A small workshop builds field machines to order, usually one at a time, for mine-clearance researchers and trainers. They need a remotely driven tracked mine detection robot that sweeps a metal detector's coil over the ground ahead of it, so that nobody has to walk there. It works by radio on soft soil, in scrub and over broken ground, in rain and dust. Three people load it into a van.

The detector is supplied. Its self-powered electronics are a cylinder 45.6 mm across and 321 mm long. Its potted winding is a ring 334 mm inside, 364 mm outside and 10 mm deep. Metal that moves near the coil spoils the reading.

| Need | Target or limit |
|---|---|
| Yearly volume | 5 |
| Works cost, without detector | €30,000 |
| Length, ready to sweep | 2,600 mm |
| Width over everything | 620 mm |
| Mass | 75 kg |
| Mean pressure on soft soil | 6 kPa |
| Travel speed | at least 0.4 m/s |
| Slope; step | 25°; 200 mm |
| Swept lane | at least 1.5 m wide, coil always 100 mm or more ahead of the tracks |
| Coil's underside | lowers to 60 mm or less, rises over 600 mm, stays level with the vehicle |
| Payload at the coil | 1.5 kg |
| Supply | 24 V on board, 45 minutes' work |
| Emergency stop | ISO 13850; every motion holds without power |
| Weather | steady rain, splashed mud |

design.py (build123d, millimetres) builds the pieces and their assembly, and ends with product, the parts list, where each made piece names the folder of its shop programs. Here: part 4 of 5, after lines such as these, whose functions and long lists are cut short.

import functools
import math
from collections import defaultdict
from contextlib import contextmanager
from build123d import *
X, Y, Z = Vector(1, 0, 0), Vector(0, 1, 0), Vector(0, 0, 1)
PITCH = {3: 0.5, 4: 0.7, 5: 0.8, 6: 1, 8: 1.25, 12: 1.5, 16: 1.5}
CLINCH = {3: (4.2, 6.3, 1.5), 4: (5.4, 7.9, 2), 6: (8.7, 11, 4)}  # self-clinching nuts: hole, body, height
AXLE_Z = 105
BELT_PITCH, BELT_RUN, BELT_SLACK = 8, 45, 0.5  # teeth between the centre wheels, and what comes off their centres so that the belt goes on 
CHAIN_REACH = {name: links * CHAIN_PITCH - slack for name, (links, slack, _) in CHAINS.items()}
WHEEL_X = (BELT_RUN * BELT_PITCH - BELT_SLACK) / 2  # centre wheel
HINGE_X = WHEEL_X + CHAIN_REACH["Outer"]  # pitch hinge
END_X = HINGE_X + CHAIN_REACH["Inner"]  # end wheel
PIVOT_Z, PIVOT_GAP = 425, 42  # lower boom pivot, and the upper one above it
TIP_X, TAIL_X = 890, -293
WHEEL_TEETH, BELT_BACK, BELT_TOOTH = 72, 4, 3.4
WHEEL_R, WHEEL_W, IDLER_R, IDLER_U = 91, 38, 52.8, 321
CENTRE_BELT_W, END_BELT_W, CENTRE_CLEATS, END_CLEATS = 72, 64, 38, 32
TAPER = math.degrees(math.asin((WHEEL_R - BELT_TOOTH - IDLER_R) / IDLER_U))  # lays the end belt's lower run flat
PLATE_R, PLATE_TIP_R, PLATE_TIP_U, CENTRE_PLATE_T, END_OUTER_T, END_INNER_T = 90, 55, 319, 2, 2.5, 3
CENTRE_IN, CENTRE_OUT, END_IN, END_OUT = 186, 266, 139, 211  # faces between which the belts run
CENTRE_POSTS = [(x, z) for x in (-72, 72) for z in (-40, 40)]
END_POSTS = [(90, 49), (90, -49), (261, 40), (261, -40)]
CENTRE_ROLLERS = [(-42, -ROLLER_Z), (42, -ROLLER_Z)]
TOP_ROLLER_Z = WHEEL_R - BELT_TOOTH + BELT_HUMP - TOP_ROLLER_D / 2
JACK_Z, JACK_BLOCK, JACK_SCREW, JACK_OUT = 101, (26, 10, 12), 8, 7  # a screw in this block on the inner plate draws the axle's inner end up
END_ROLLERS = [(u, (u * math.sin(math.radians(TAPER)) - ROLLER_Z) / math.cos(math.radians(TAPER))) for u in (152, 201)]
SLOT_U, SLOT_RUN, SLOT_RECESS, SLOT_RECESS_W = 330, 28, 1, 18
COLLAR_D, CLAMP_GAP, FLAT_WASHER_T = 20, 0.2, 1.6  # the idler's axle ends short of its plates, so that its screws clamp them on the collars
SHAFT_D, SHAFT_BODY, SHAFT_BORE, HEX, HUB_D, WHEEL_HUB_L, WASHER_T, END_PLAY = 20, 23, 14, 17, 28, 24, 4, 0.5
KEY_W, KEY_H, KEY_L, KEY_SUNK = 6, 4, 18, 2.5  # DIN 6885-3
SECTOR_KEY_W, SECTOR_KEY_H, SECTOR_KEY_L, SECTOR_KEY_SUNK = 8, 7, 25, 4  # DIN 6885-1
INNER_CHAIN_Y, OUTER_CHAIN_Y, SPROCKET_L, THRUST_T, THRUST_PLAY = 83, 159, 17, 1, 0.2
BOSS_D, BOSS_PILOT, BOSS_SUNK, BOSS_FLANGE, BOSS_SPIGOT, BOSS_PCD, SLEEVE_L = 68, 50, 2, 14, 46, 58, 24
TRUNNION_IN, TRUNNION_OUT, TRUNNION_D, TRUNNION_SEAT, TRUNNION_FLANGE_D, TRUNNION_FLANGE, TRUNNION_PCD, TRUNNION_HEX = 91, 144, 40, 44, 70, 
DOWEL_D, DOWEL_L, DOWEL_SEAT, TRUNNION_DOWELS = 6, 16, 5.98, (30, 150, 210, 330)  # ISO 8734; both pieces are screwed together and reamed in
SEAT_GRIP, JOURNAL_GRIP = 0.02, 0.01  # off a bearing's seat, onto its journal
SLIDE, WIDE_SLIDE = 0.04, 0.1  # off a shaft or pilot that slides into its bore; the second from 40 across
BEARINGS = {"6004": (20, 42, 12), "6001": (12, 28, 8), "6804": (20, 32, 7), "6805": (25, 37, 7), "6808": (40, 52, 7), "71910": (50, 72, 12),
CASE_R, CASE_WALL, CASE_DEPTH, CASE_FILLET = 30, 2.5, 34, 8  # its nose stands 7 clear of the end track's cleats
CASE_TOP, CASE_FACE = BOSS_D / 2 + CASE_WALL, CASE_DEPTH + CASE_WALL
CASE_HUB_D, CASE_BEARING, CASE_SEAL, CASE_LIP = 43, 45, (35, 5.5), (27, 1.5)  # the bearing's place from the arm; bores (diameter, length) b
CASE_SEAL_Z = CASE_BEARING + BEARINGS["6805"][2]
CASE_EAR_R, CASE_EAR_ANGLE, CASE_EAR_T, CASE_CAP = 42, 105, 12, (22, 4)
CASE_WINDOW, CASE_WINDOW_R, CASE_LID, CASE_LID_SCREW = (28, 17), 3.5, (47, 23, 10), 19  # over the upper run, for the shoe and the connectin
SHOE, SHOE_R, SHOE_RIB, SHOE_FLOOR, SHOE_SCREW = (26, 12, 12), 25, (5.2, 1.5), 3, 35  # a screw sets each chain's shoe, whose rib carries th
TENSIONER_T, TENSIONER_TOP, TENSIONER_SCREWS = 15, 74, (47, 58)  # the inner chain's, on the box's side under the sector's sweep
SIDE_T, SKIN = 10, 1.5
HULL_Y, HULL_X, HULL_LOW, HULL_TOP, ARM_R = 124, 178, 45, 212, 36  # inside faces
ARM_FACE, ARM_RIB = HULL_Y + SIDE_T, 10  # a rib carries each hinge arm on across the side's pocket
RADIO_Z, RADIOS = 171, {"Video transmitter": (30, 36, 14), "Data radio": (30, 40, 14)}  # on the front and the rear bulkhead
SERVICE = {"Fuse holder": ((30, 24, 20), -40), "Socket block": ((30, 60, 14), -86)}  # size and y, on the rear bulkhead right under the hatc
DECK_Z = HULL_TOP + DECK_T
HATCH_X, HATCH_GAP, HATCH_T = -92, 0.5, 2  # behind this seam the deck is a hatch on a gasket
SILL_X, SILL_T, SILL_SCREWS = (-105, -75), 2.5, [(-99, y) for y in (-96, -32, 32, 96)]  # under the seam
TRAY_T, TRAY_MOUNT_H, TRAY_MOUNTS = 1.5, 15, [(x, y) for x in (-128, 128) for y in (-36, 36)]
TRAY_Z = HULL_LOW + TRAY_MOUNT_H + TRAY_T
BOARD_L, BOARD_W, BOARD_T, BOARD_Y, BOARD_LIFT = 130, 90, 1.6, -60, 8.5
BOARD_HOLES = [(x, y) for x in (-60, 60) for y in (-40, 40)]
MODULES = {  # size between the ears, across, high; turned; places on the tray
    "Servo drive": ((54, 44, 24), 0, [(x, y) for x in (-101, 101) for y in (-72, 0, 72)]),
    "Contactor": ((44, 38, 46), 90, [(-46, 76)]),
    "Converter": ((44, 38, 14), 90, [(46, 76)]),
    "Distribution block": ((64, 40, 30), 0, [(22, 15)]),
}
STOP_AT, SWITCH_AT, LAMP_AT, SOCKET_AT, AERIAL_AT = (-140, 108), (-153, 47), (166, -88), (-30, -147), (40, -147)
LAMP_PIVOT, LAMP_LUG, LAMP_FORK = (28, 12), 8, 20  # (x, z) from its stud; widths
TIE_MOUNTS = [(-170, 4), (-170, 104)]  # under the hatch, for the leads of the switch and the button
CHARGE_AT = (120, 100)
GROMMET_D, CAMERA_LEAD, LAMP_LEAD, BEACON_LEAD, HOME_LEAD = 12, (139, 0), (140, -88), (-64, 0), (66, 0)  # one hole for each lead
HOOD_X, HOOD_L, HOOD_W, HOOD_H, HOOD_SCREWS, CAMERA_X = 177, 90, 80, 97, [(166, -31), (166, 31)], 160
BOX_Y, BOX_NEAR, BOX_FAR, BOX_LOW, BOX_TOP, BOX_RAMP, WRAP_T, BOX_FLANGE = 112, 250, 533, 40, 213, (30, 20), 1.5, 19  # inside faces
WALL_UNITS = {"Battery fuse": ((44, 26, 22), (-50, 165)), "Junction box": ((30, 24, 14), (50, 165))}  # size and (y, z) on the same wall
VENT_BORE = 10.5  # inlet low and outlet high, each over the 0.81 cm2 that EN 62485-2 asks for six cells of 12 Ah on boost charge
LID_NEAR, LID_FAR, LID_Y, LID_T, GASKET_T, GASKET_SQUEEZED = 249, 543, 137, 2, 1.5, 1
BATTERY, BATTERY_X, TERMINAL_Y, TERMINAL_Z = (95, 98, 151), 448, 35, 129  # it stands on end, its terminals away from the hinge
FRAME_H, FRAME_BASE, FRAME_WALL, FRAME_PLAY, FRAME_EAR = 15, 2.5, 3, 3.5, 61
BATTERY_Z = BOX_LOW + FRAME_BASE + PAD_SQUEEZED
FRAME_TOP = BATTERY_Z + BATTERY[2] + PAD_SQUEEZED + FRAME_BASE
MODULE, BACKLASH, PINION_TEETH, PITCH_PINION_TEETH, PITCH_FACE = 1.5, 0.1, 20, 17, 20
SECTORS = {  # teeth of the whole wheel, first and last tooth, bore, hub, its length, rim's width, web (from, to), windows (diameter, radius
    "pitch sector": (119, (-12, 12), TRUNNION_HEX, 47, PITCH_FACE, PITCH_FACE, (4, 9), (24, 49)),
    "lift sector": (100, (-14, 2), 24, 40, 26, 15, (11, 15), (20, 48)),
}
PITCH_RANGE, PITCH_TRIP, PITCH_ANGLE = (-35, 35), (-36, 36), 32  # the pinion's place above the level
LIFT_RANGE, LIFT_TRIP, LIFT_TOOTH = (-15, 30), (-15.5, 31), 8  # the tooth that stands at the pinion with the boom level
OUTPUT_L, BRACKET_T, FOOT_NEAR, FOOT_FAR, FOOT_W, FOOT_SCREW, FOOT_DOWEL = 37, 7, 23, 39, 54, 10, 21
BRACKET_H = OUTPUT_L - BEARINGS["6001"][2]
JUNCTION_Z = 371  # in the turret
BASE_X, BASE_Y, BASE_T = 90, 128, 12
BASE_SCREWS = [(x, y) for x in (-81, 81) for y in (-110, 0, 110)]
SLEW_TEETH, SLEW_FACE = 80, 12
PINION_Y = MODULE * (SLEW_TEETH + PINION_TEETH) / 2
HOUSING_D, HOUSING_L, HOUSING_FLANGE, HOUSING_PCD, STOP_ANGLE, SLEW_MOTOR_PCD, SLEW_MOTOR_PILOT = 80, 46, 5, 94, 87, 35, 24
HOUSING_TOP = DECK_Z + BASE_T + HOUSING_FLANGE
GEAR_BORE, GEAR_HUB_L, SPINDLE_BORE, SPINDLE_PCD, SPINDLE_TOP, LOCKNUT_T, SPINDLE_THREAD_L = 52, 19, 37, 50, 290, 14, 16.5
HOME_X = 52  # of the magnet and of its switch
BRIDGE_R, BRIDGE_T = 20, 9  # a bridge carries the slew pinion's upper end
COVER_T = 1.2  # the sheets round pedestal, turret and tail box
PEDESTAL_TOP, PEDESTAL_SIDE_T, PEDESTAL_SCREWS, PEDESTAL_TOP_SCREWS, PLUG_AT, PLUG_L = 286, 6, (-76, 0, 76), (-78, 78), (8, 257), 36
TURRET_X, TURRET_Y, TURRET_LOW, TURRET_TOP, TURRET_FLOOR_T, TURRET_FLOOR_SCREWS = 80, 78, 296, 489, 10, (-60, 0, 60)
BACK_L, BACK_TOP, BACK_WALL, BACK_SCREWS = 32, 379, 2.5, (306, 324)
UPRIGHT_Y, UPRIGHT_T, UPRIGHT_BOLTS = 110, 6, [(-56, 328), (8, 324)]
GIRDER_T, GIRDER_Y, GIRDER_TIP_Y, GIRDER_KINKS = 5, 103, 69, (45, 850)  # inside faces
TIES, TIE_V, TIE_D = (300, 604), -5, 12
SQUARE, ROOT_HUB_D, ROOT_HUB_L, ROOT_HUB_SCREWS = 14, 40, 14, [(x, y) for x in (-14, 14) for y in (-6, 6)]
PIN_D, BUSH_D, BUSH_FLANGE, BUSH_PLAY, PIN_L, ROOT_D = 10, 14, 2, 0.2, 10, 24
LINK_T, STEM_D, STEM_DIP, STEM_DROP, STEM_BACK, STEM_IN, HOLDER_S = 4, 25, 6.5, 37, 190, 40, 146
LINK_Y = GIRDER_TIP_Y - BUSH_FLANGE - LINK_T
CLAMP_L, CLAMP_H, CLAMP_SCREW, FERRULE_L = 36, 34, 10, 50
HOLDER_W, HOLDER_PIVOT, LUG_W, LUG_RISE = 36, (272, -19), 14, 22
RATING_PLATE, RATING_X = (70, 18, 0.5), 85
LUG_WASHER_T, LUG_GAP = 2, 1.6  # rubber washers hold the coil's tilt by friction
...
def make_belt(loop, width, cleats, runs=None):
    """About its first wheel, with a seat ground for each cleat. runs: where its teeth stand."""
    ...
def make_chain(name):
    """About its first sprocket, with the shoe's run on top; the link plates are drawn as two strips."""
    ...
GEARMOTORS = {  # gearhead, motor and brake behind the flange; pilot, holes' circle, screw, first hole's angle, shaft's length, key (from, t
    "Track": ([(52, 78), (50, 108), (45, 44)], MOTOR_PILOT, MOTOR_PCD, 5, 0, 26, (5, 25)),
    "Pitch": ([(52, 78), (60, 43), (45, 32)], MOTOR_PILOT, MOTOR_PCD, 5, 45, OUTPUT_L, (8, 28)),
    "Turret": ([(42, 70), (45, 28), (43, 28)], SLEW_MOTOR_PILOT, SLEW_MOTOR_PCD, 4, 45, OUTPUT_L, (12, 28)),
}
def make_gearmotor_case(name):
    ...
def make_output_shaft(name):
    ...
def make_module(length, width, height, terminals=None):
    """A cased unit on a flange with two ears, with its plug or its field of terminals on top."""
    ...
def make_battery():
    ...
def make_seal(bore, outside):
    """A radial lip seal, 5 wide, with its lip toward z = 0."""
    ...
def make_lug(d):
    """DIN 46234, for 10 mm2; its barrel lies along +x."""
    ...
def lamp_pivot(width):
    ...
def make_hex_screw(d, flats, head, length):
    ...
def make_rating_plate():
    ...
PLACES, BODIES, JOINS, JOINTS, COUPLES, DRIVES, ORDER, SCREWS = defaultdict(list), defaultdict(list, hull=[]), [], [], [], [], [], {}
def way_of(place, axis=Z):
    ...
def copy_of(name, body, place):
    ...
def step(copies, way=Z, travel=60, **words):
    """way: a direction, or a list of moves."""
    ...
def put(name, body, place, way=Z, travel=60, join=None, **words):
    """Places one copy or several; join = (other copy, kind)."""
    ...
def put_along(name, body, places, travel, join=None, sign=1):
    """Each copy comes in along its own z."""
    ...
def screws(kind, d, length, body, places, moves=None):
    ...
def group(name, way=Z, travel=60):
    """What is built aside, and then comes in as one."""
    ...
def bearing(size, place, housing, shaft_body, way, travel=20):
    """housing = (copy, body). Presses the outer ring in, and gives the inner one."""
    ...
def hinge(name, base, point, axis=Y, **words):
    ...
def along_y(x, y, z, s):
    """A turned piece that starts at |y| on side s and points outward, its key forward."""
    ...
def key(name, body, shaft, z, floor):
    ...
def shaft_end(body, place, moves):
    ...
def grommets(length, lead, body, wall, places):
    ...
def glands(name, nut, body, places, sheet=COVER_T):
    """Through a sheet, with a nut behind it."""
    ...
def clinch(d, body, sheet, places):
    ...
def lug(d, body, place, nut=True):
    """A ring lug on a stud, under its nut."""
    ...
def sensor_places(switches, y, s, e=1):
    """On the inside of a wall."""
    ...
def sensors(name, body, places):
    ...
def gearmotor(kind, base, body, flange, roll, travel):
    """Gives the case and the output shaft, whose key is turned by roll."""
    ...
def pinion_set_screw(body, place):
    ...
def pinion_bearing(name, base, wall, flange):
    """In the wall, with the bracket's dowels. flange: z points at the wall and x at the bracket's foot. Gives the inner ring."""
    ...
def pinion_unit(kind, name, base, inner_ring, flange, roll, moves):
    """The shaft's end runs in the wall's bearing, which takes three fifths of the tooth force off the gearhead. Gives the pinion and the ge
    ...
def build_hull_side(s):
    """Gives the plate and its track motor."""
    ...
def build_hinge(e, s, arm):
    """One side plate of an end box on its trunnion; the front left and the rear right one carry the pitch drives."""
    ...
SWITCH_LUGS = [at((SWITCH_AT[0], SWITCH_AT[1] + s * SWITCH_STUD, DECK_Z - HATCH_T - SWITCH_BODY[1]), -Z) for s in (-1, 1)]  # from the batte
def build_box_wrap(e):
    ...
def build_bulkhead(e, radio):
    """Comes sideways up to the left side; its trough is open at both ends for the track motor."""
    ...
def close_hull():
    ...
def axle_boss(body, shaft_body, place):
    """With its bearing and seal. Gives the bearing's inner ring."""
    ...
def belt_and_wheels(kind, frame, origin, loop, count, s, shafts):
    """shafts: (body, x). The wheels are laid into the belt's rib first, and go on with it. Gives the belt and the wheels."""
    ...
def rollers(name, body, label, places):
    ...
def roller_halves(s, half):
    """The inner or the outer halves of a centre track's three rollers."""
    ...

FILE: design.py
def build_chain_case(e, s, shaft, shaft_body):
    """Slides on over the centre shaft. The shoe drops in through the window, and its screw is set from above."""
    corner, out, place = f"{ENDS[e]} {SIDES[s]}", Y * s, at((e * WHEEL_X, s * ARM_FACE, AXLE_Z), Y * s, X * e)
    with group(f"{corner} chain case", out, 110):
        case = put("Chain case B" if e == s else "Chain case A", "hull", place)
        put("Case seal", "hull", place * Pos(0, 0, CASE_SEAL_Z + 0.5), -out, 65, (case, "press"))
        inner_ring = bearing("6805", place * Pos(0, 0, CASE_BEARING), (case, "hull"), shaft_body, -out, 60)
        put("Case cap", "hull", place * Pos(CHAIN_REACH["Outer"], 0, CASE_DEPTH), out, 10, (case, "press"))
    JOINS.append([inner_ring, shaft, "glue"])
    screws("ISO4762", 5, 20, "hull", [place * p for p in on(CASE_EAR_T, CASE_SCREWS)])
    top = Pos(e * (WHEEL_X + CASE_SHOE[0]), s * OUTER_CHAIN_Y, AXLE_Z + CASE_TOP)
    crown = top * Pos(0, 0, shoe_crown("Outer") - CASE_TOP)
    put("Chain shoe", "hull", crown, Z, 20)
    put("Case lid", "hull", top, Z, 10)
    screws("ISO4762", 4, 20, "hull", [top * p for p in on(CASE_LID[2], CASE_LID_HOLES)])
    put("Self-locking set screw", "hull", crown * Pos(0, 0, SHOE_FLOOR + SHOE_SCREW), Z, 30)


def build_tensioner(e, s):
    """Under the inner chain's lower run."""
    box, crown = f"{ENDS[e]} pitch", at((e * TENSIONER_X, s * INNER_CHAIN_Y, AXLE_Z - shoe_crown("Inner")), -Z)
    with group(f"{ENDS[e]} {SIDES[s]} tensioner", -Z, 60):
        put("Tensioner bracket", box, at((e * TENSIONER_X, s * BOX_Y, 0), -X * s, -Y * s) * Pos(0, 0, -TENSIONER_T / 2))
        put("Self-locking set screw", box, crown * Pos(0, 0, SHOE_FLOOR + SHOE_SCREW), -Z, 45)
        put("Chain shoe", box, crown, Z, 15)
    screws("ISO4762", 5, 20, box, [along_y(e * TENSIONER_X, BOX_Y + SIDE_T, z, s) for z in TENSIONER_SCREWS])


def build_chains(e, s):
    """The three shafts of one corner, with their chains. Gives the bodies of its two wheels and the end boss's place."""
    corner, box, out = f"{ENDS[e]} {SIDES[s]}", f"{ENDS[e]} pitch", Y * s
    centre = hinge(f"{SIDES[s]} track" if e == s else f"{SIDES[s]} centre wheel", "hull", (e * WHEEL_X, s * CENTRE_IN, AXLE_Z))
    middle, outer = hinge(f"{corner} hinge shaft", "hull", (e * HINGE_X, s * HULL_Y, AXLE_Z)), hinge(f"{corner} wheel", box, (e * END_X, s * END_IN, AXLE_Z))
    on_axle = lambda x, y: along_y(e * x, y, AXLE_Z, s)

    place = on_axle(WHEEL_X, HULL_Y + SIDE_T - BOSS_SUNK)
    with group(f"{corner} centre boss", out, 30):
        inner_ring = axle_boss("hull", centre, place)
        centre_shaft = put("Centre shaft", centre, on_axle(WHEEL_X, MOTOR_SOCKET_Y), out, 30, (inner_ring, "press"))
    screws("ISO7380", 5, 20, "hull", [place * p for p in on(BOSS_SUNK + BOSS_FLANGE, ring(BOSS_PCD, 4, 45))])

    with group(f"{corner} hinge shaft", -out, 80):
        hinge_shaft = put("Hinge shaft", middle, on_axle(HINGE_X, SPROCKET_IN), -out)
        put("Thrust washer", middle, on_axle(HINGE_X, RACE_IN), out, 80)
    put("Thrust washer", middle, on_axle(HINGE_X, TRUNNION_OUT), out, 25)
    sprocket = put("Sprocket", middle, on_axle(HINGE_X, RACE_OUT), out, 25)
    shaft_end(middle, on_axle(HINGE_X, RACE_OUT + SPROCKET_L), [out * 20])

    place = on_axle(END_X, BEARING_Y) * Rot(0, 0, e * s * TAPER)
    with group(f"{corner} end boss", out, 20):
        inner_ring = axle_boss(box, outer, place)
    end_shaft = put("End shaft", outer, on_axle(END_X, SPROCKET_IN), -out, 100, (inner_ring, "press"))
    put("Seal sleeve", outer, on_axle(END_X, BEARING_Y + BEARINGS["6004"][2]), out, 55)

    for name, body, first, pair, ends in (("Outer chain", "hull", at((e * WHEEL_X, s * OUTER_CHAIN_Y, AXLE_Z), Z, X * e), [sprocket, centre_shaft], (middle, centre)),
                                          ("Inner chain", box, at((e * HINGE_X, s * INNER_CHAIN_Y, AXLE_Z), -Z, X * e), [end_shaft, hinge_shaft], (outer, middle))):
        chain = put(name, body, first, in_place="wound")  # closed by its connecting link
        COUPLES.append({"follows": ends[0], "drive": ends[1], "between": pair, "belt": chain})
    build_chain_case(e, s, centre_shaft, centre)
    build_tensioner(e, s)
    return centre, outer, place


def build_end_track(e, s, wheel_body, boss_place):
    corner, box = f"{ENDS[e]} {SIDES[s]}", f"{ENDS[e]} pitch"
    spot = lambda u, v: (e * end_point(u, v)[0], end_point(u, v)[1])
    out = lambda u, v, y: along_y(spot(u, v)[0], y, spot(u, v)[1], s)
    inward = lambda u, v, y: at((spot(u, v)[0], s * y, spot(u, v)[1]), -Y * s)
    run, face = Vector(e * math.cos(math.radians(TAPER)), 0, -math.sin(math.radians(TAPER))), END_IN - END_INNER_T

    def idler_screw(seat):
        put_along("Washer M8", box, [seat], 10)
        screws("ISO4762", 8, 16, box, [seat * Pos(0, 0, FLAT_WASHER_T)])

    put("End standoff", box, out(*END_POSTS[0], BOX_Y + SIDE_T), Y * s, 15)
    with group(f"{corner} inner plate", Y * s, 60):
        put("End inner plate", box, at((e * END_X, s * END_IN, AXLE_Z), -Y * s, run))
        put("End spacer", box, [out(*p, END_IN) for p in END_POSTS[1:]], Y * s, 15)
        screws("ISO4762", 8, 12, box, [inward(*p, face) for p in END_POSTS[1:]])
        put("End roller axle", box, [out(*p, END_IN) for p in END_ROLLERS], Y * s, 20)
        rollers("End roller", box, f"{corner} roller", [out(*p, END_IN + 0.5) for p in END_ROLLERS])
        screws("ISO4762", 6, 12, box, [inward(*p, face) for p in END_ROLLERS])
    screws("ISO4762", 5, 25, box, [boss_place * p for p in on(length_of("axle boss"), ring(BOSS_PCD, 4, 45))])
    put("End spacer", box, out(*END_POSTS[0], END_IN), Y * s, 15)
    screws("ISO4762", 8, 40, box, [inward(*END_POSTS[0], BOX_Y)])
    idler_body, place = hinge(f"{corner} idler", box, out(IDLER_U, 0, END_IN).position), out(IDLER_U, 0, END_WHEEL_Y)
    with group(f"{corner} idler", Y * s, 20):
        idler = put("Idler", idler_body, place)
        inner_ring = bearing("6001", place, (idler, idler_body), box, -Y * s)
        axle = put("Idler axle", box, out(IDLER_U, 0, END_IN + CLAMP_GAP), Y * s, 65, (inner_ring, "press"))
        JOINS.append([bearing("6001", place * Pos(0, 0, WHEEL_W - BEARINGS["6001"][2]), (idler, idler_body), box, Y * s, 30), axle, "press"])
        put_along("Idler collar", box, [out(IDLER_U, 0, END_IN), inward(IDLER_U, 0, END_OUT)], 20, sign=-1)
    idler_screw(inward(IDLER_U, 0, face + SLOT_RECESS))
    origin = Pos(e * END_X, s * (END_IN + END_OUT) / 2, AXLE_Z) * Rot(0, 0, 0 if e > 0 else 180)
    track, (wheel,) = belt_and_wheels("End", box, origin, END_LOOP, END_CLEATS, s, [(wheel_body, e * END_X)])
    COUPLES.append({"follows": idler_body, "drive": wheel_body, "between": [idler, wheel], "belt": track})
    put("End outer plate", box, at((e * END_X, s * END_OUT, AXLE_Z), Y * s, run), Y * s, 40)
    screws("ISO4762", 8, 12, box, [out(*p, END_OUT + END_OUTER_T) for p in [(0, 0), *END_POSTS]])
    screws("ISO4762", 6, 12, box, [out(*p, END_OUT + END_OUTER_T) for p in END_ROLLERS])
    idler_screw(out(IDLER_U, 0, END_OUT + END_OUTER_T - SLOT_RECESS))  # the belt is tensioned from outside: the idler is drawn along its slots by its two screws' heads, and clamped


POSTS_AT, ROLLERS_AT = [(x, AXLE_Z + z) for x, z in CENTRE_POSTS], [(x, AXLE_Z + z) for x, z in CENTRE_ROLLERS]


def build_side(s):
    """Built open on the bench, where a straight driver reaches both its faces. Gives the bodies of its centre wheels, and its track motor."""
    (arm, motor), centres = build_hull_side(s), {}
    for e in ENDS:
        build_hinge(e, s, arm)
        centres[e], *end_wheel = build_chains(e, s)
        build_end_track(e, s, *end_wheel)
    face = CENTRE_IN - CENTRE_PLATE_T
    put("Centre standoff", "hull", [along_y(x, ARM_FACE, z, s) for x, z in POSTS_AT], Y * s, 15)
    screws("ISO4762", 6, 20, "hull", [at((x, s * HULL_Y, z), -Y * s) for x, z in POSTS_AT])
    screws("ISO4026", 6, 25, "hull", [along_y(x, CENTRE_IN + 12, z, s) for x, z in POSTS_AT])
    with group(f"{SIDES[s]} centre frame", Y * s, 70):
        put("Centre inner plate", "hull", at((0, s * face, AXLE_Z), Y * s, -X * s))
        put("Centre roller axle", "hull", [along_y(x, CENTRE_IN, z, s) for x, z in ROLLERS_AT], Y * s, 20)
        screws("ISO4762", 6, 12, "hull", [at((x, s * face, z), -Y * s) for x, z in ROLLERS_AT])
        put("Jack block", "hull", at((0, s * face, AXLE_Z + JACK_Z), -Y * s, X * s), -Y * s, 15)
        screws("ISO7380", 4, 10, "hull", [along_y(x, CENTRE_IN, AXLE_Z + z, s) for x, z in JACK_HOLES])
        put("Top roller axle", "hull", at((0, s * (CENTRE_OUT - length_of("top roller axle")), AXLE_Z + TOP_ROLLER_Z), Y * s, -X * s), Y * s, 20)
        put("Jack screw", "hull", Pos(0, s * (face - JACK_OUT), AXLE_Z + JACK_Z + JACK_BLOCK[1] / 2), Z, 50)
        roller_halves(s, "inner")
    put("Centre spacer", "hull", [along_y(x, CENTRE_IN, z, s) for x, z in POSTS_AT], Y * s, 15)
    return centres, motor


def build_centre_track(s, centres, motor):
    origin, face = Pos(-WHEEL_X, s * (CENTRE_IN + CENTRE_OUT) / 2, AXLE_Z), CENTRE_OUT + CENTRE_PLATE_T
    track, wheels = belt_and_wheels("Centre", "hull", origin, CENTRE_LOOP, CENTRE_CLEATS, s, [(centres[e], e * WHEEL_X) for e in ENDS])
    COUPLES.append({"follows": centres[-s], "drive": centres[s], "between": wheels[::-s], "belt": track})
    DRIVES.append({"joint": centres[s], "by": motor, "rated": 28, "peak": 45, "speed": 300, "brake": True})  # 0.4 N m x 113 x 0.72 gives 33
    roller_halves(s, "outer")
    put("Centre outer plate", "hull", at((0, s * CENTRE_OUT, AXLE_Z), Y * s, -X * s), Y * s, 40)
    screws("ISO4762", 8, 12, "hull", [along_y(x, face, z, s) for x, z in POSTS_AT + [(e * WHEEL_X, AXLE_Z) for e in ENDS]])
    screws("ISO4762", 6, 12, "hull", [along_y(0, face, AXLE_Z + TOP_ROLLER_Z, s)])  # the belt is tensioned from above by the jack screw; the axle's outer end is raised level with it, and clamped
    SCREWS["Painted screw M6x12"] = ("ISO7380", 6, 12)
    put_along("Painted screw M6x12", "hull", [along_y(x, face, z, s) for x, z in ROLLERS_AT], 14)


def close_end_box(e):
    """The battery stands between two frames, which two posts draw together on its pads and liners; it comes out upward."""
    box, turn_round = f"{ENDS[e]} pitch", Rot(0, 0, 0 if e > 0 else 180)
    floor, top = turn_round * Pos(BATTERY_X, 0, BOX_LOW), turn_round * at((BATTERY_X, 0, FRAME_TOP), -Z)

    def frame(label, place):
        with group(f"{ENDS[e]} {label} battery frame", Z, 180):
            tray = put("Battery frame", box, place)
            for name in ("Battery pad", "Battery liner"):
                put_along(name, box, [place * Pos(0, 0, FRAME_BASE)], 20, (tray, "glue"))

    frame("lower", floor)
    put("Battery post", box, [floor * p for p in on(FRAME_H, FRAME_HOLES)], Z, 170)
    screws("ISO7380", 4, 25, box, [floor * p for p in on(-WRAP_T, FRAME_HOLES, -Z)])
    put("Battery", box, turn_round * Pos(BATTERY_X, 0, BATTERY_Z), Z, 180)
    frame("upper", top)
    screws("ISO7380", 4, 25, box, [top * p for p in on(0, FRAME_HOLES, -Z)])
    put("Lid gasket", box, turn_round * Pos(0, 0, BOX_TOP), Z, 20)
    put("Box lid", box, turn_round * Pos(0, 0, BOX_TOP + GASKET_SQUEEZED), Z, 20)
    screws("ISO7380", 4, 10, box, [turn_round * p for p in on(BOX_TOP + GASKET_SQUEEZED + LID_T, LID_SCREWS)])


def build_tray():
    """Wired from above before the deck goes on."""
    with group("electronics", Z, 170):
        tray = put("Tray", "hull", Pos(0, 0, TRAY_Z - TRAY_T))
        corners = [(x, y + BOARD_Y) for x, y in BOARD_HOLES]
        put("Board standoff", "hull", on(TRAY_Z - TRAY_T, corners), -Z, 12, (tray, "press"))
        clinch(3, "hull", tray, on(TRAY_Z - TRAY_T, [p for name in MODULES for p in module_ears(name)], -Z))
        put("Controller board", "hull", Pos(0, BOARD_Y, TRAY_Z + BOARD_LIFT), Z, 20)
        screws("ISO7380", 3, 6, "hull", on(TRAY_Z + BOARD_LIFT + BOARD_T, corners))
        for name, (_, angle, spots) in MODULES.items():
            put(name, "hull", [Pos(x, y, TRAY_Z) * Rot(0, 0, angle) for x, y in spots])
            screws("ISO7380", 3, 6, "hull", on(TRAY_Z + 2, module_ears(name)))
    screws("ISO7380", 4, 6, "hull", on(TRAY_Z, TRAY_MOUNTS))


def build_deck():
    hinge("slew", "hull", (0, 0, DECK_Z), Z, range=[-80, 80])
    hinge("slew pinion", "hull", (0, PINION_Y, DECK_Z), Z)
    top, spindle_place = DECK_Z + BASE_T, Pos(0, 0, SPINDLE_LOW)
    with group("deck", Z, 140):
        deck = put("Deck", "hull", Pos(0, 0, HULL_TOP))
        clinch(6, "hull", deck, on(HULL_TOP, [SOCKET_AT, AERIAL_AT], -Z))
        grommets(4, 4, "hull", deck, on(HULL_TOP, [CAMERA_LEAD], -Z) + on(DECK_Z, [LAMP_LEAD]))
        base = put("Slew base", "hull", Pos(0, 0, DECK_Z))
        grommets(12, 6, "hull", base, on(top, [BEACON_LEAD]))
        grommets(12, 2.5, "hull", base, on(top, [HOME_LEAD]))
        screws("ISO4762", 5, 12, "hull", on(HULL_TOP, [p for p in BASE_SCREWS if p not in SILL_BOLTS], -Z))
        with group("hatch sill", -Z, 10):
            clinch(3, "hull", put("Hatch sill", "hull", Pos(0, 0, HULL_TOP - SILL_T)), on(HULL_TOP - SILL_T, SILL_SCREWS, -Z))
        screws("ISO4762", 5, 16, "hull", on(HULL_TOP - SILL_T, SILL_BOLTS, -Z))
        put("Dowel pin", "hull", on(top - DOWEL_L / 2, foot_spots((0, PINION_Y), 90, FOOT_DOWEL)), Z, 20, (base, "press"))
        with group("slew housing", Z, 50):
            housing = put("Slew housing", "hull", Pos(0, 0, HOUSING_TOP - HOUSING_L))
            rings = [bearing("71910", Pos(0, 0, z), (housing, "hull"), "slew", Z * way) for z, way in ((HOUSING_TOP - HOUSING_L, -1), (HOUSING_TOP - 12, 1))]
        screws("ISO10642", 5, 16, "hull", on(HOUSING_TOP, ring(HOUSING_PCD, 4, 45)))
        screws("ISO4762", 5, 16, "hull", on(HOUSING_TOP, STOP_SCREWS))
        sensors("Home switch", "hull", [at((HOME_X, 0, top), Z, Y)])
        flange, half_tooth = Pos(0, PINION_Y, DECK_Z), 180 / PINION_TEETH
        motor = gearmotor("Turret", "hull", "slew pinion", flange, half_tooth, 45)
        screws("ISO4762", 4, 16, "hull", on(top - 4.2, SLEW_MOTOR_SCREWS))
        place = flange * Rot(0, 0, half_tooth) * Pos(0, 0, BASE_T + 1)
        pinion = put("Slew pinion", "slew pinion", place, Z, 30)
        pinion_set_screw("slew pinion", place)
        with group("slew spindle", Z, 85):
            spindle = put("Slew spindle", "slew", spindle_place)
            key("Key 6x4x18", "slew", spindle_place, HOUSING_TOP + GEAR_HUB_L / 2 - SPINDLE_LOW, GEAR_BORE / 2 - KEY_SUNK)
            gear = put("Slew gear", "slew", Pos(0, 0, HOUSING_TOP), -Z, 85)
            put("Stop pin", "slew", Pos(-HOUSING_PCD / 2, 0, HOUSING_TOP + 1), Z, 25, (gear, "press"))
            put("Home magnet", "slew", Pos(HOME_X, 0, HOUSING_TOP + GEAR_HUB_L - SLEW_FACE), -Z, 10, (gear, "glue"))
            put("V-ring", "slew", Pos(0, 0, PEDESTAL_TOP - 7), Z, 25, (spindle, "press"))
        JOINS.extend([r, spindle, "glue"] for r in rings)  # slow retaining compound, which cures once the preload is set
        put("Locknut", "slew", Pos(0, 0, SPINDLE_LOW + 2), -Z, 20)
        with group("slew bridge", Z, 12):
            place = at((0, PINION_Y, top + BRIDGE_H), -Z, Y)
            inner_ring = bearing("6804", place * Pos(0, 0, BRIDGE_T - BEARINGS["6804"][2]), (put("Slew bridge", "hull", place), "hull"), "slew pinion", -Z, 40)
        JOINS.append([inner_ring, pinion, "glue"])
        screws("ISO10642", 6, 25, "hull", on(DECK_Z, foot_spots((0, PINION_Y), 90, FOOT_SCREW), -Z))
        for s in SIDES:
            put("Pedestal side", "hull", at((0, s * BASE_Y, 0), Y * s, -X * s), Y * s, 15)
            screws("ISO4762", 5, 12, "hull", [along_y(x, BASE_Y + PEDESTAL_SIDE_T, DECK_Z + BASE_T / 2 + 1, s) for x in PEDESTAL_SCREWS])
        with group("pedestal cover", Z, 85):
            put("Pedestal cover", "hull", Location())
            glands("Pedestal socket", 16, "hull", [PEDESTAL_SOCKET])
        screws("ISO7380", 3, 8, "hull", PEDESTAL_HOLES)
        put("Charging socket", "hull", Pos(*CHARGE_AT, DECK_Z), Z, 45)
        put("Thin nut M16", "hull", at((*CHARGE_AT, HULL_TOP), -Z), -Z, 40)
        put("Camera", "hull", Pos(CAMERA_X, 0, DECK_Z))
        screws("ISO7380", 4, 10, "hull", on(HULL_TOP, [(CAMERA_X, y) for y in (-12, 12)], -Z))
        put("Camera hood", "hull", Pos(HOOD_X, 0, DECK_Z), Z, 90)
        put_along("Tapping screw", "hull", on(HULL_TOP, HOOD_SCREWS, -Z), 15)
        put("Lamp foot", "hull", Pos(*LAMP_AT, DECK_Z), Z, 30)
        put("Nut M6", "hull", at((*LAMP_AT, HULL_TOP), -Z), -Z, 15)
    screws("ISO7380", 4, 10, "hull", on(DECK_Z, DECK_HOLES))
    put("Lamp", "hull", Pos(*LAMP_AT, DECK_Z), Z, 30)
    put("Lamp screw", "hull", Pos(*LAMP_AT, DECK_Z) * lamp_pivot(LAMP_FORK), -Y, 60)
    put("Aerial socket", "hull", Pos(*SOCKET_AT, DECK_Z), Z, 15)
    put("Stub aerial", "hull", Pos(*AERIAL_AT, DECK_Z) * Rot(0, 0, -33), Z, 15)
    COUPLES.append({"follows": "slew pinion", "drive": "slew", "ratio": -SLEW_TEETH / PINION_TEETH, "between": [pinion, gear]})
    DRIVES.append({"joint": "slew", "by": motor, "rated": 30, "peak": 60, "speed": 60, "brake": True})  # 0.128 N m x 113 x 0.72 x 4 x 0.95 gives 40


def close_hatch():
    """Last of all, once the leads of turret and tail are plugged in under it. It lifts off backward on its slack leads, with the pedestal's plug drawn."""
    under = DECK_Z - HATCH_T
    put("Hatch gasket", "hull", Pos(0, 0, HULL_TOP), [Z * 15, -X * 130])
    with group("hatch", [Z * 31, -X * 9, Z * 40, -X * 130]):
        put("Hatch", "hull", Pos(0, 0, under))
        put("Stop button", "hull", Pos(*STOP_AT, DECK_Z), Z, 45)
        put("Thin nut M16", "hull", at((*STOP_AT, under), -Z), -Z, 40)
        put("Main switch", "hull", Pos(*SWITCH_AT, under), -Z, 45)
        screws("ISO7380", 4, 8, "hull", on(DECK_Z, SWITCH_SCREWS))
        for place in SWITCH_LUGS:
            lug(8, "hull", place)
        put("Tie mount", "hull", on(under, TIE_MOUNTS, -Z), -Z, 15)
        screws("ISO7380", 3, 6, "hull", on(DECK_Z, TIE_MOUNTS))
    screws("ISO7380", 4, 10, "hull", on(DECK_Z, HATCH_HOLES))
    SCREWS["Painted screw M3x8"] = ("ISO7380", 3, 8)
    put_along("Painted screw M3x8", "hull", on(DECK_Z, SILL_SCREWS), 10)
    put_along("Pedestal plug", "hull", [PEDESTAL_SOCKET * Pos(0, 0, 2)], 10)

def build_turret():
    # The lower limit switch stops the boom clear of the lamp and the level front lid, with the coil 50 over the floor; the controller raises that limit as an end section rises
    bodies = hinge("lift", "slew", (0, 0, PIVOT_Z), -Y, range=list(LIFT_RANGE)), hinge("upper boom", "slew", (0, 0, PIVOTS[1]), -Y)
    put("Turret flange", "slew", Pos(0, 0, SPINDLE_TOP - 2), Z, 20)
    put("Turret floor", "slew", Pos(0, 0, TURRET_LOW), Z, 20)
    screws("ISO4762", 5, 25, "slew", on(TURRET_LOW + TURRET_FLOOR_T, ring(SPINDLE_PCD, 6)))
    rings = []

    def side(name, s):
        with group(name.lower(), Y * s, 50):
            plate = put(name, "slew", at((0, s * TURRET_Y, 0), Y * s, -X * s))
            rings.append([bearing("6804", along_y(0, TURRET_Y, z, s), (plate, "slew"), body, -Y * s) for z, body in zip(PIVOTS, bodies)])
            sensors("Limit switch" if s > 0 else "Angle read head", "slew", sensor_places(LIFT_SWITCHES if s > 0 else LIFT_HEAD, TURRET_Y, s))
            if s < 0:
                put_along("Junction box", "slew", [at((0, -TURRET_Y, JUNCTION_Z), Y, Z)], 20)
                screws("ISO7380", 3, 8, "slew", [at((x, 2 - TURRET_Y, z), Y) for x, z in JUNCTION_EARS])
        screws("ISO10642", 4, 20, "slew", [along_y(x, TURRET_Y + SIDE_T, TURRET_LOW + TURRET_FLOOR_T / 2, s) for x in TURRET_FLOOR_SCREWS])
        return plate

    flange = at((LIFT_PINION[0], TURRET_Y - BRACKET_H, LIFT_PINION[1]), Y, -Z)
    inner_ring = pinion_bearing("lift", "slew", side("Turret left side", 1), flange)
    places = [at((0, -length_of("root shaft") / 2, z), Y, -Z) for z in PIVOTS]
    with group("lift shaft", -Y, 60):
        shafts = [put("Root shaft", "lift", places[0])]
        key("Key 8x7x25", "lift", places[0], ROOT_KEY, ROOT_D / 2 - SECTOR_KEY_SUNK)
        place = at((0, LIFT_HUB_Y, PIVOT_Z), Y, -Z)
        wheel = put("Lift sector", "lift", place, Y, 80)
        screws("ISO4026", 5, 8, "lift", [place * at((0, (ROOT_D - SLIDE) / 2 + 8, LIFT_SET_SCREW), Y)])
        put("Magnet ring 24", "lift", at((0, 1 - TURRET_Y, PIVOT_Z), Y), -Y, 60, (shafts[0], "glue"))
    shafts.append(put("Root shaft", "upper boom", places[1], -Y, 60))
    pinion, motor = pinion_unit("Turret", "lift", "slew", inner_ring, flange, 180 / PINION_TEETH - 90 - LIFT_ANGLE, [-Y * 18, X * 90])
    side("Turret right side", -1)
    JOINS.extend([r, shaft, "glue"] for pair in rings for r, shaft in zip(pair, shafts))
    put("Turret back", "slew", Pos(-TURRET_X, 0, 0), -X, 40)
    screws("ISO4762", 4, 40, "slew", [at((-TURRET_X - BACK_L, s * (TURRET_Y + SIDE_T / 2), z), -X) for s in SIDES for z in BACK_SCREWS])
    with group("turret hood", Z, 200):
        put("Turret hood", "slew", Location())
        glands("Cable gland M12", 12, "slew", [TURRET_GLAND])
    screws("ISO7380", 4, 8, "slew", TURRET_HOOD_SCREWS)
    COUPLES.append({"follows": "lift pinion", "drive": "lift", "ratio": SECTORS["lift sector"][0] / PINION_TEETH, "between": [pinion, wheel]})
    DRIVES.append({"joint": "lift", "by": motor, "rated": 45, "peak": 90, "speed": 30, "brake": True})  # 0.128 N m x 113 x 0.72 x 5 x 0.97 gives 50


def build_boom():
    frames = {"lift": Pos(0, 0, PIVOTS[0]) * Rot(180, 0, 0), "upper boom": Pos(0, 0, PIVOTS[1])}
    for s in (1, -1):
        for (body, frame), z in zip(frames.items(), PIVOTS):
            hand = s if body == "upper boom" else -s
            hub = frame * at((0, hand * (GIRDER_Y - ROOT_HUB_L), 0), Y * hand, -X * hand)
            with group(f"{body} {SIDES[s]} girder", Y * s, 35):
                girder_copy = put("Girder A" if hand > 0 else "Girder B", body, frame)
                put("Pivot bush", body, [along_y(x, girder_y(x) - BUSH_FLANGE + BUSH_PLAY, z, s) for x in (TAIL_X, TIP_X)], -Y * s, 12, (girder_copy, "press"))
                put("Girder hub", body, hub, -Y * s, 20)
                screws("ISO10642", 4, 12, body, [hub * p for p in on(ROOT_HUB_L + GIRDER_T, ROOT_HUB_SCREWS)])
            screws("ISO4026", 5, 10, body, [hub * at((0, (SQUARE - SLIDE) / 2 + 10, ROOT_HUB_L / 2), Y)], [way_of(hub, Y) * 50, Y * s * 60])
            if s > 0:
                for name, x in zip(("Long tie", "Short tie"), TIES):
                    put(name, body, frame * Pos(x, 0, TIE_V), -Y, 15)
            screws("ISO4762", 5, 16, body, [frame * tie_end(x, hand) * Pos(0, 0, GIRDER_T) for x in TIES])
        put("Upright spacer", "slew", [along_y(x, TURRET_Y + SIDE_T, z, s) for x, z in UPRIGHT_BOLTS], Y * s, 15)
        with group(f"{SIDES[s]} upright", Y * s, 20):
            upright = put("Upright", "slew", at((0, s * (UPRIGHT_Y + UPRIGHT_T / 2) + UPRIGHT_T / 2, 0), -Y))
            put("Pivot bush", "slew", [along_y(0, UPRIGHT_Y - BUSH_FLANGE + BUSH_PLAY, z, s) for z in PIVOTS], -Y * s, 12, (upright, "press"))
        screws("ISO4762", 6, 35, "slew", [along_y(x, UPRIGHT_Y + UPRIGHT_T, z, s) for x, z in UPRIGHT_BOLTS])
        for body, z in zip(frames, PIVOTS):
            put("Washer M6", body, along_y(0, length_of("root shaft") / 2, z, s), Y * s, 10)
            screws("ISO4762", 6, 12, body, [along_y(0, length_of("root shaft") / 2 + FLAT_WASHER_T, z, s)])


def pivot_screws(body, x):
    put_along("Shoulder screw", body, [along_y(x, girder_y(x) - BUSH_FLANGE + PIN_L, z, s) for s in SIDES for z in PIVOTS], 25)


def build_tail():
    body = hinge("tail box", "lift", (TAIL_X, 0, PIVOT_Z), -Y)
    with group("tail box", -X, 60):
        clinch(3, body, put("Tail wrap", body, Location()), on(TAIL_LOW - COVER_T, INTERFACE_EARS, -Z))
        for size, place in TAIL_GLANDS.items():
            glands("Cable gland M12" if size == 12 else "Wide cable gland M16", size, body, [place])
        put("Detector interface", body, Pos(INTERFACE_X, 0, TAIL_LOW) * Rot(0, 0, 90), Z, 120)
        screws("ISO7380", 3, 6, body, on(TAIL_LOW + 2, INTERFACE_EARS))
        for s in SIDES:
            put(f"Tail {SIDES[s]} side", body, at((0, s * TAIL_EDGE_Y + TAIL_SIDE_T / 2, 0), -Y), Y * s, 15)
        screws("ISO7380", 3, 8, body, TAIL_SCREWS)
        with group("tail lid", Z, 20):
            grommets(4, 4, body, put("Tail lid", body, Pos(0, 0, TAIL_TOP)), on(TAIL_LID_Z, [SIGNAL_LEAD]))
            put("Tube clamp", body, [at((x - RING_T / 2, 0, TUBE_Z), X, Y) for x in RINGS])
            put("Beacon post", body, on(TAIL_LID_Z, POSTS))
            put("Whip aerial", body, Pos(*WHIP_AT, TAIL_LID_Z))
            put("Satellite aerial", body, Pos(*PUCK_AT, TAIL_LID_Z))
            screws("ISO7380", 4, 10, body, on(TAIL_TOP, RING_HOLES + POSTS + [WHIP_AT, PUCK_AT], -Z))
        screws("ISO7380", 3, 8, body, on(TAIL_LID_Z, TAIL_EDGE_HOLES))
        axis = at((TUBE_REAR, 0, TUBE_Z), X, Y)
        pipe = put("Detector tube", body, axis, -X, 230)
        put_along("Soft-tipped set screw", body, [along_y(x, TUBE_D / 2 + 8, TUBE_Z, 1) for x in RINGS], 10)
        put("Tube sleeve", body, axis * Pos(0, 0, TUBE_SLEEVE_X - TUBE_REAR), -X, 120, (pipe, "glue"))
        insert = put("Detector electronics", body, axis * Pos(0, 0, CAP_IN), X, TUBE_L)
        put_along("Detector knob", body, [axis * knob_seat(CAP_D, KNOB_X - TUBE_REAR)], 16, (insert, "press"))  # it turns with the potentiometer's shaft
        put_along("Signal plug", body, [along_y(SIGNAL_LEAD[0], TUBE_D / 2, TUBE_Z, 1)], 14)
        for cap, fitting in ((axis * at((0, 0, CAP_IN), -Z), "Screw plug"), (axis * Pos(0, 0, TUBE_L - CAP_IN), "Cable boot")):
            put_along("Cap seal", body, [cap * Pos(0, 0, CAP_IN + CAP_SEAL[1] - CAP_SEAL[0])], 10)
            put("Tube cap", body, cap, way_of(cap), 20)
            put_along(fitting, body, [cap * Pos(0, 0, CAP_IN + CAP_L)], 12)
        screws("ISO7380", 3, 6, body, [axis * at((*polar(TUBE_D / 2, a), z), (*polar(1, a), 0)) for z, a in CAP_SCREWS])
        put("Beacon plate", body, Pos(BEACON_X, 0, BEACON_Z))
        screws("ISO10642", 4, 16, body, on(BEACON_Z + BEACON_PLATE_T, POSTS))
        step([copy_of(name, body, Pos(BEACON_X, 0, BEACON_Z + BEACON_PLATE_T)) for name in ("Beacon base", "Beacon dome")])
        screws("ISO7380", 4, 12, body, on(BEACON_Z + BEACON_PLATE_T + BEACON_BOSS_H, ring(BEACON_PCD, 3, BEACON_START, (BEACON_X, 0))))
    pivot_screws(body, TAIL_X)


STEM = Pos(TIP_X, 0, PIVOT_Z - STEM_DROP) * Rot(0, STEM_DIP, 0) * Pos(HOLDER_S, 0, 0)
COIL = Pos((STEM * Pos(HOLDER_PIVOT[0], 0, HOLDER_PIVOT[1])).position - Z * LUG_RISE)


def build_tip():
    body, ahead = hinge("tip link", "lift", (TIP_X, 0, PIVOT_Z), -Y), way_of(STEM, X)
    along = lambda s: STEM * at((s, 0, 0), X, Z)
    with group("tip link", X, 90):
        block = put("Stem clamp", body, along(-HOLDER_S))
        stem = put("Stem", body, along(-STEM_BACK), ahead, 70, (block, "glue"))
        for s in SIDES:
            put("Tip link", body, at((TIP_X, s * (LINK_Y + LINK_T / 2) + LINK_T / 2, PIVOT_Z), -Y), Y * s, 15, (block, "glue"))
            screws("ISO7380", 4, 16, body, [along_y(TIP_X + x, LINK_Y + LINK_T, PIVOT_Z + z, s) for x, z in CLAMP_HOLES])
        put("Tip rod", body, [at((TIP_X, -LINK_Y, z), Y) for z in PIVOTS], X, 30)
        put("Ferrule", body, along(-FERRULE_L), ahead, 100, (stem, "glue"))
        holder = put("Coil holder", body, STEM, ahead, 50, (stem, "glue"))
        put_along("Rating plate", body, [STEM * at((RATING_X, RATING_PLATE[2] - HOLDER_W / 2, 0), -Y)], 5, (holder, "glue"))
        with group("search coil", -Z, 50):
            former = put("Coil former", body, COIL)
            put("Coil winding", body, COIL, join=(former, "glue"), in_place="wound")
            put("Coil cover", body, COIL, Z, 45, (former, "glue"))
            put_along("Lug washer", body, [COIL * at((0, s * (LUG_W + LUG_GAP - LUG_WASHER_T) / 2, LUG_RISE), Y * s) for s in SIDES], 10, (former, "glue"))
            skid = put("Coil skid", body, COIL * Pos(0, 0, -COIL_H - SKID_T), -Z, 10, (former, "glue"))
            put("Cable tie", body, [COIL * Rot(0, 0, (k + 0.5) * 360 / COIL_TIES) for k in range(COIL_TIES)], join=(skid, "tie"), in_place="tied")
        put("Coil screw", body, COIL * at((0, HOLDER_W / 2, LUG_RISE), Y), Y, 50)
        put("Coil nut", body, COIL * at((0, -HOLDER_W / 2, LUG_RISE), -Y), -Y, 15)
    pivot_screws(body, TIP_X)


SIDES, ENDS = {1: "left", -1: "right"}, {1: "front", -1: "rear"}


def build():
    for e, end in ENDS.items():
        hinge(f"{end} pitch", "hull", (e * HINGE_X, 0, AXLE_Z), -Y * e, range=list(PITCH_RANGE))
    sides = {1: build_side(1)}
    for e, radio in zip(ENDS, RADIOS):
        build_bulkhead(e, radio)
        build_box_wrap(e)
    with group("right side", -Y, 260):
        sides[-1] = build_side(-1)
    for e, end in ENDS.items():
        screws("ISO7380", 4, 8, f"{end} pitch", [Rot(0, 0, 0 if e > 0 else 180) * p for p in WRAP_SCREWS])
    close_hull()
    for s in SIDES:
        build_centre_track(s, *sides[s])
    for e in ENDS:
        close_end_box(e)
    build_tray()
    build_deck()
    build_turret()
    build_boom()
    build_tail()
    build_tip()
    close_hatch()
    put("Lead tie", "upper boom", at(ARCH_TIE, X, (0, *ARCH_PAIR)), in_place="tied")
    put("Ferrite bead", "slew", at(BEAD[0], X), -X, 30)


# ---------------------------------------------------------------- list of pieces
WHITE, GREEN, BARE, STEEL, BLACK = "#e4eaee paint", "#2c4424 paint", "aluminium", "steel", "black plastic"
AL, AL_HARD, AL_SHEET, C45, POM = "aluminium 6061-T6", "aluminium 7075-T6", "aluminium 5052-H32", "steel C45", "acetal (POM)"
MADE = {
    (AL, WHITE): ["Hull floor", "Hull side", "Bulkhead", "Deck", "Hatch", "Deck ledge", "Box sensor side", "Box drive side", "Box lid", "Centre outer plate", "Centre inner plate", "End outer plate", "Slew base", "Pedestal side",
                  "Turret flange", "Turret floor", "Turret left side", "Turret right side", "Upright", "Upright spacer", "Long tie", "Short tie", "Tip link", "Tip rod", "Tail left side", "Tail right side", "Tail lid", "Tube clamp",
                  "Beacon post", "Beacon plate"],
    (AL_SHEET, WHITE): ["Box wrap", "Pedestal cover", "Turret hood", "Tail wrap", "Girder A", "Girder B"],
    (AL_SHEET, BARE): ["Tray"],
    (AL, "#4a5638 paint"): ["Chain case A", "Chain case B", "Case lid"],
    (AL, "#7d8087 aluminium"): ["End inner plate"],
    (AL, BARE): ["Track wheel", "Axle boss", "Centre spacer", "End spacer", "Centre standoff", "End standoff", "End washer", "Pitch bracket", "Lift bracket", "Battery post", "Slew housing", "Ferrule", "Tube cap",
                 "Hatch sill", "Bearing retainer", "Tensioner bracket", "Jack block", "Slew bridge"],
    (AL_HARD, BARE): ["Trunnion", "Drive trunnion", "Centre stub", "End stub", "Seal sleeve", "Centre roller axle", "Top roller axle", "End roller axle", "Idler axle", "Idler collar", "Slew spindle", "Slew gear", "Root shaft"],
    (AL_HARD, WHITE): ["Girder hub"],
    (AL, GREEN): ["Detector tube", "Tube sleeve"],
    (C45, "blackened steel"): ["Sprocket"],
    ("alloy steel 42CrMo4", "blackened steel"): ["Centre shaft", "End shaft", "Pitch sector", "Lift sector", "Turret pinion", "Slew pinion"],
    ("case-hardening steel 16MnCr5", STEEL): ["Hinge shaft", "Pitch pinion"],
    (POM, "white plastic"): ["Idler", "Centre roller", "Top roller", "End roller", "Pivot bush"],
    ("phenolic laminate", WHITE): ["Stem clamp", "Stem"],
    ("PA12", GREEN): ["Coil holder", "Coil former"],
    ("PA12", WHITE): ["Turret back"],
    ("PA12", "white plastic"): ["Battery frame", "Chain shoe"],
    ("PA12", "#b4bcae paint"): ["Camera hood"],
    ("ABS", "#e4eaee plastic"): ["Coil cover", "Coil skid"],
    ("TPU", "#94795c plastic"): ["Centre cleat", "End cleat"],
    ("foam", "black rubber"): ["Lid gasket", "Hatch gasket", "Battery pad", "Battery liner"],
    ("FR4", "green"): ["Controller board"],
}


def thread(male, d, start, end):
    return {"male": male, "d": d, "pitch": PITCH.get(d, 1.5), "from": list(start), "to": list(end)}


def unit(name, grams, finish, *threads, **words):
    return {"bought": name, "grams": grams, "finish": finish, **({"threads": list(threads)} if threads else {}), **words}


def motor_pair(name, title, grams):
    _, _, pcd, screw, start, *_ = GEARMOTORS[name]
    return {f"{name} gearmotor": (lambda: make_gearmotor_case(name), unit(title, grams - 30, "dark grey paint", *[thread(False, screw, (*p, 0), (*p, -10)) for p in ring(pcd, 4, start)])),
            f"{name} gearmotor shaft": (lambda: make_output_shaft(name), unit(title, 30, STEEL))}


def ring_pair(size, title, grams):
    words = lambda share: {"bought": title} if title.startswith("BEARING") else unit(title, round(grams * share), STEEL)
    return {f"Bearing {size} inner ring": (lambda: make_inner_ring(size), words(0.35)), f"Bearing {size} outer ring": (lambda: make_outer_ring(size), words(0.65))}


def knob(*corners):
    """A panel part with an M16 x 1.5 neck and its contact block below."""
    return lambda: lathe_shape([(0, -38), (7, -38), (7, -14), (8, -14), (8, 0), *corners])


def on_screw(*corners):
    """An aerial with an M4 thread in its foot."""
    return lambda: lathe_shape([(0, 10), (2, 10), (2, 0), *corners])


NECK, FOOT, STUD = thread(True, 16, (0, 0, 0), (0, 0, -14)), thread(False, 4, (0, 0, 0), (0, 0, 10)), thread(True, 6, (0, 0, 0), (0, 0, -9))
SHORT_NECK = thread(True, 16, (0, 0, 0), (0, 0, -8))
BOUGHT = {  # shape, and words for the list of pieces
    **motor_pair("Track", "DC motor 24 V 200 W, 0.4 N m, geared 113:1, with 500-line encoder and spring-applied brake", 1900),
    **motor_pair("Pitch", "brushless motor 24 V 100 W, 0.27 N m, geared 156:1, with encoder and spring-applied brake", 1320),
    **motor_pair("Turret", "brushless motor 24 V 70 W, 0.128 N m, geared 113:1, with encoder and spring-applied brake", 690),
    **ring_pair("6004", "BEARING 6004", 0), **ring_pair("6001", "BEARING 6001", 0), **ring_pair("6804", "BEARING 6804", 0), **ring_pair("6805", "BEARING 6805", 0),
    **ring_pair("6808", "ball bearing 6808-2RS 40 x 52 x 7", 33), **ring_pair("71910", "angular contact ball bearing 71910 50 x 72 x 12", 130),
    "Needle bearing": (lambda: lathe_shape(half_section(*tube(26, SHAFT_D + 0.03, 16))), unit("sealed drawn cup needle bearing HK2016-2RS 20 x 26 x 16", 18, STEEL)),
    "Thrust washer": (lambda: make_ring(SHAFT_D + 0.2, 32, THRUST_T), unit("PTFE-lined thrust washer 20 x 32 x 1", 3, STEEL)),
    "Centre belt": (lambda: make_belt(CENTRE_LOOP, CENTRE_BELT_W, CENTRE_CLEATS, meshed_runs(CENTRE_LOOP, CORD_LIFT, WHEEL_TEETH, BELT_RUN)), unit("toothed belt HTD 1296-8M, 72 wide, with rubber back and guide rib", 590, "#1c1c20 rubber", material="rubber CR")),
    "End belt": (lambda: make_belt(END_LOOP, END_BELT_W, END_CLEATS), unit("toothed belt HTD 1112-8M, 64 wide, with rubber back and guide rib", 450, "#1c1c20 rubber", material="rubber CR")),
    "Outer chain": (lambda: make_chain("Outer"), unit("roller chain 06B-1, 34 links", 128, "blackened steel")),
    "Inner chain": (lambda: make_chain("Inner"), unit("roller chain 06B-1, 44 links", 162, "blackened steel")),
    "Self-locking set screw": (lambda: make_screw("ISO4026", 8, SHOE_SCREW), unit("set screw M8 x 35 with a locking patch to DIN 267-28", 11, "stainless steel", thread(True, 8, (0, 0, 0), (0, 0, -SHOE_SCREW)))),
    "Jack screw": (lambda: make_hex_screw(5, 8, 3.5, 45), {"bought": "ISO4017 M5x45", "finish": "stainless steel"}),
    "Key 6x4x18": (lambda: make_key(KEY_W, KEY_H, KEY_L), unit("parallel key DIN 6885-3 6 x 4 x 18", 3, STEEL)),
    "Key 8x7x25": (lambda: make_key(SECTOR_KEY_W, SECTOR_KEY_H, SECTOR_KEY_L), unit("parallel key DIN 6885 8 x 7 x 25", 10, STEEL)),
    "Dowel pin": (lambda: lathe_shape(half_section(*tube(DOWEL_D + JOURNAL_GRIP, 0, DOWEL_L))), unit("hardened dowel pin ISO 8734 6 m6 x 16", 4, STEEL)),
    "Shaft seal": (lambda: make_seal(HUB_D, 38), unit("radial lip seal 28 x 38 x 5", 5, "black rubber", material="rubber NBR")),
    "Case seal": (lambda: make_seal(BEARINGS["6805"][0], CASE_SEAL[0]), unit("radial lip seal 25 x 35 x 5", 4, "black rubber", material="rubber NBR")),
    "Case cap": (lambda: lathe_shape(half_section(*tube(CASE_CAP[0] + 0.3, 0, CASE_CAP[1]))), unit("rubber-cased end cover 22 x 4", 3, "#c4ccd2 rubber", material="rubber NBR")),
    "V-ring": (lambda: lathe_shape([(29.2, 0), (35, 0), (35, 3.5), (31.5, 4), (35.5, 6.8), (34.5, 8), (29.2, 4.8)]), unit("V-ring seal VA-60", 6, "black rubber", material="rubber NBR")),
    "Locknut": (lambda: lathe_shape([(25, 0), (34, 0), (34, 11), (28.5, LOCKNUT_T), (25, LOCKNUT_T)]), unit("self-locking bearing nut GUK M50 x 1.5", 150, STEEL, thread(False, 50, (0, 0, 0), (0, 0, LOCKNUT_T)))),
    "Stop pin": (lambda: lathe_shape(half_section(*tube(6, 0, 18))), unit("hardened dowel pin ISO 8734 6 x 18", 4, STEEL)),
    "Home magnet": (lambda: lathe_shape(half_section(*tube(6, 0, 3), 0.2)), {"bought": "MAGNET 6x3"}),
    "Shoulder screw": (lambda: make_screw("ISO7379", 8, PIN_L + 13), unit("shoulder screw ISO 7379 10 x 10, M8", 21, "blackened steel", thread(True, 8, (0, 0, -PIN_L), (0, 0, -PIN_L - 13)))),
    "Tapping screw": (lambda: make_screw("TAPPING", 4.2, 13), {"bought": "TAPPING 4.2x13"}),
    "Coil screw": (lambda: make_screw("ISO4762", 6, 45), unit("nylon cap screw M6 x 45", 2, GREEN, thread(True, 6, (0, 0, -20), (0, 0, -45)), material="PA6")),
    "Coil nut": (lambda: make_nut(6, 10, 5.2), unit("nylon nut M6", 1, GREEN, thread(False, 6, (0, 0, 0), (0, 0, 5.2)), material="PA6")),
    "Lug washer": (lambda: make_ring(6.4, 20, LUG_WASHER_T), unit("rubber washer 6.4 x 20 x 2", 1, "black rubber", material="rubber EPDM")),
    "Cap seal": (lambda: make_ring(TUBE_D - 2 * TUBE_WALL, CAP_D, CAP_SEAL[0]), unit("flat rubber ring 46 x 54 x 3.5", 3, "black rubber", material="rubber EPDM")),
    "Rating plate": (make_rating_plate, unit("self-adhesive polyester rating plate 70 x 18", 1, "#7d8087 plastic", material="PET")),
    "Ferrite bead": (lambda: lathe_shape(half_section(*tube(9, 4, math.dist(*BEAD)), 1)), unit("ferrite sleeve for a 4 mm lead", 4, BLACK)),
    "Soft-tipped set screw": (lambda: make_screw("ISO4026", 5, 8), unit("set screw M5 x 8 with a nylon tip", 1, "stainless steel", thread(True, 5, (0, 0, 0), (0, 0, -8)))),
    **{f"Nut M{d}": (functools.partial(make_nut, d, flats, height), {"bought": f"ISO4032 M{d}"}) for d, flats, height in ((5, 8, 4.7), (6, 10, 5.2), (8, 13, 6.8))},
    **{f"Ring lug M{d}": (functools.partial(make_lug, d), unit(f"tinned copper ring lug DIN 46234 {d}-10", 3, "copper")) for d in (5, 8)},
    "Pedestal socket": (lambda: lathe_shape([(0, -8), (8, -8), (8, 0), (10, 0), (10, 2), (8, 2), (8, 8), (0, 8)]), unit("sealed keyed panel socket, M16", 12, BLACK, SHORT_NECK, thread(True, 16, (0, 0, 2), (0, 0, 8)))),
    "Pedestal plug": (lambda: lathe_shape([(0, 7), (8, 7), (8, 0), (13, 0), (14, 1), (14, 14), (12, 16), (12, 26), (5, PLUG_L), (0, PLUG_L)]), unit("sealed keyed plug with an M16 coupling nut", 20, BLACK, thread(False, 16, (0, 0, 0), (0, 0, 7)))),
    **{name: (functools.partial(make_grommet, length, lead, squeeze), unit(f"sealing rubber sleeve grommet 12 x {length} for a {lead} mm lead", 1, "black rubber", material="rubber EPDM"))
       for name, length, lead, squeeze in (("Grommet 4 long", 4, 4, 0.5), ("Grommet 12 long", 12, 4, 0.7), ("Grommet 12 long for 6", 12, 6, 0.55), ("Grommet 12 long for 2.5", 12, 2.5, 0.75))},
    "Blind grommet": (lambda: make_grommet(12, 0, 0.75), unit("rubber blanking plug 12 x 12", 2, "black rubber", material="rubber EPDM")),
    "Breather": (lambda: lathe_shape([(VENT_BORE / 2, -8), (8, -8), (8, 0), (10.5, 0), (10.5, 6), (9.5, 7), (0, 7), (0, 4), (VENT_BORE / 2, 4)]), unit("splash-proof labyrinth vent M16 x 1.5", 4, BLACK, SHORT_NECK)),
    "Signal plug": (lambda: lathe_shape([(0, -10), (4, -10), (4, 0), (5.5, 0), (5.5, 9), (3, 16), (0, 16)]), unit("sealed keyed plug with an M8 coupling screw", 6, BLACK, thread(True, 8, (0, 0, -3), (0, 0, -10)))),
    "Screw plug": (lambda: lathe_shape([(0, -8), (8, -8), (8, 0), (14, 0), (14, 9), (7, 22), (0, 25)]), unit("sealed screw plug M16 x 1.5 with a grip", 9, BLACK, SHORT_NECK)),
    "Cable boot": (lambda: lathe_shape([(2.5, -8), (8, -8), (8, 0), (10, 0), (10, 3), (4, 12), (2.5, 12)]), unit("short strain relief M16 x 1.5 for a 5 mm lead", 4, BLACK, SHORT_NECK)),
    "Thin nut M12": (lambda: make_nut(12, 15, 5), unit("nylon gland nut M12 x 1.5", 1, BLACK, thread(False, 12, (0, 0, 0), (0, 0, 5)))),
    "Thin nut M16": (lambda: make_nut(16, 20, 5), unit("nylon gland nut M16 x 1.5", 2, BLACK, thread(False, 16, (0, 0, 0), (0, 0, 5)))),
    **{f"Washer M{d}": (functools.partial(make_ring, d + 0.4, 2 * d, FLAT_WASHER_T), {"bought": f"ISO7089 M{d}", "finish": "blackened steel"}) for d in (6, 8)},
    **{f"Clinch nut M{d}": (functools.partial(make_clinch_nut, d), {"bought": f"CLINCH M{d}"}) for d in CLINCH},
    "Board standoff": (lambda: make_ring(3, 4.2, TRAY_T + BOARD_LIFT), {"bought": "STANDOFF M3x10"}),
    **{name: (functools.partial(make_gland, d, lead), {"bought": f"GLAND M{d}", "finish": BLACK}) for name, d, lead in (("Cable gland M12", 12, 4), ("Wide cable gland M12", 12, 6), ("Wide cable gland M16", 16, 8))},
    "Tray mount": (lambda: lathe_shape([(2, 0), (7.5, 0), (7.5, 15), (2, 15), (2, 9), (0, 9), (0, 6), (2, 6)]),
                   unit("anti-vibration bobbin 15 x 15 with M4 inserts", 8, "black rubber", thread(False, 4, (0, 0, 0), (0, 0, 6)), thread(False, 4, (0, 0, 15), (0, 0, 9)))),
    "Battery": (make_battery, unit("sealed lead-acid battery 12 V 12 Ah with M5 terminals", 3400, BLACK)),
    **{name: (functools.partial(make_module, *MODULES[name][0], (34, 24)), unit(title, grams, finish)) for name, title, grams, finish in (
        ("Servo drive", "servo drive 24 V 15 A, 30 A peak, RS-485, with brake output, two limit inputs, two encoder inputs and a sensor supply", 70, "blue paint"),
        ("Contactor", "contactor 24 V 100 A with 12 V coil and an auxiliary contact", 160, BLACK), ("Converter", "converter 24 V to 12 V 60 W with a common minus", 60, BARE))},
    "Fuse holder": (lambda: make_module(*SERVICE["Fuse holder"][0]), unit("twin fuse holder with 7.5 A blade fuses", 25, BLACK)),
    "Socket block": (lambda: make_module(*SERVICE["Socket block"][0], (24, 52)), unit("feed-through connector block with five keyed sockets, 10 A a pin", 55, "green plastic")),
    "Junction box": (lambda: make_module(*WALL_UNITS["Junction box"][0], (27, 18)), unit("passive sensor junction box with four keyed ports and a 12-core trunk", 25, BLACK)),
    "Distribution block": (lambda: make_module(*MODULES["Distribution block"][0], (56, 28)), unit("distribution block 24 V 100 A with six self-resetting breakers and a minus bar", 130, BLACK)),
    **{name: (functools.partial(make_module, *RADIOS[name]), unit(title, 40, BARE)) for name, title in (("Data radio", "data radio 433 MHz 12 V 1 W"), ("Video transmitter", "video transmitter 1.2 GHz 12 V 2 W"))},
    "Battery fuse": (lambda: make_module(*WALL_UNITS["Battery fuse"][0]), unit("fuse holder with 80 A bolted MIDI fuse", 45, BLACK)),
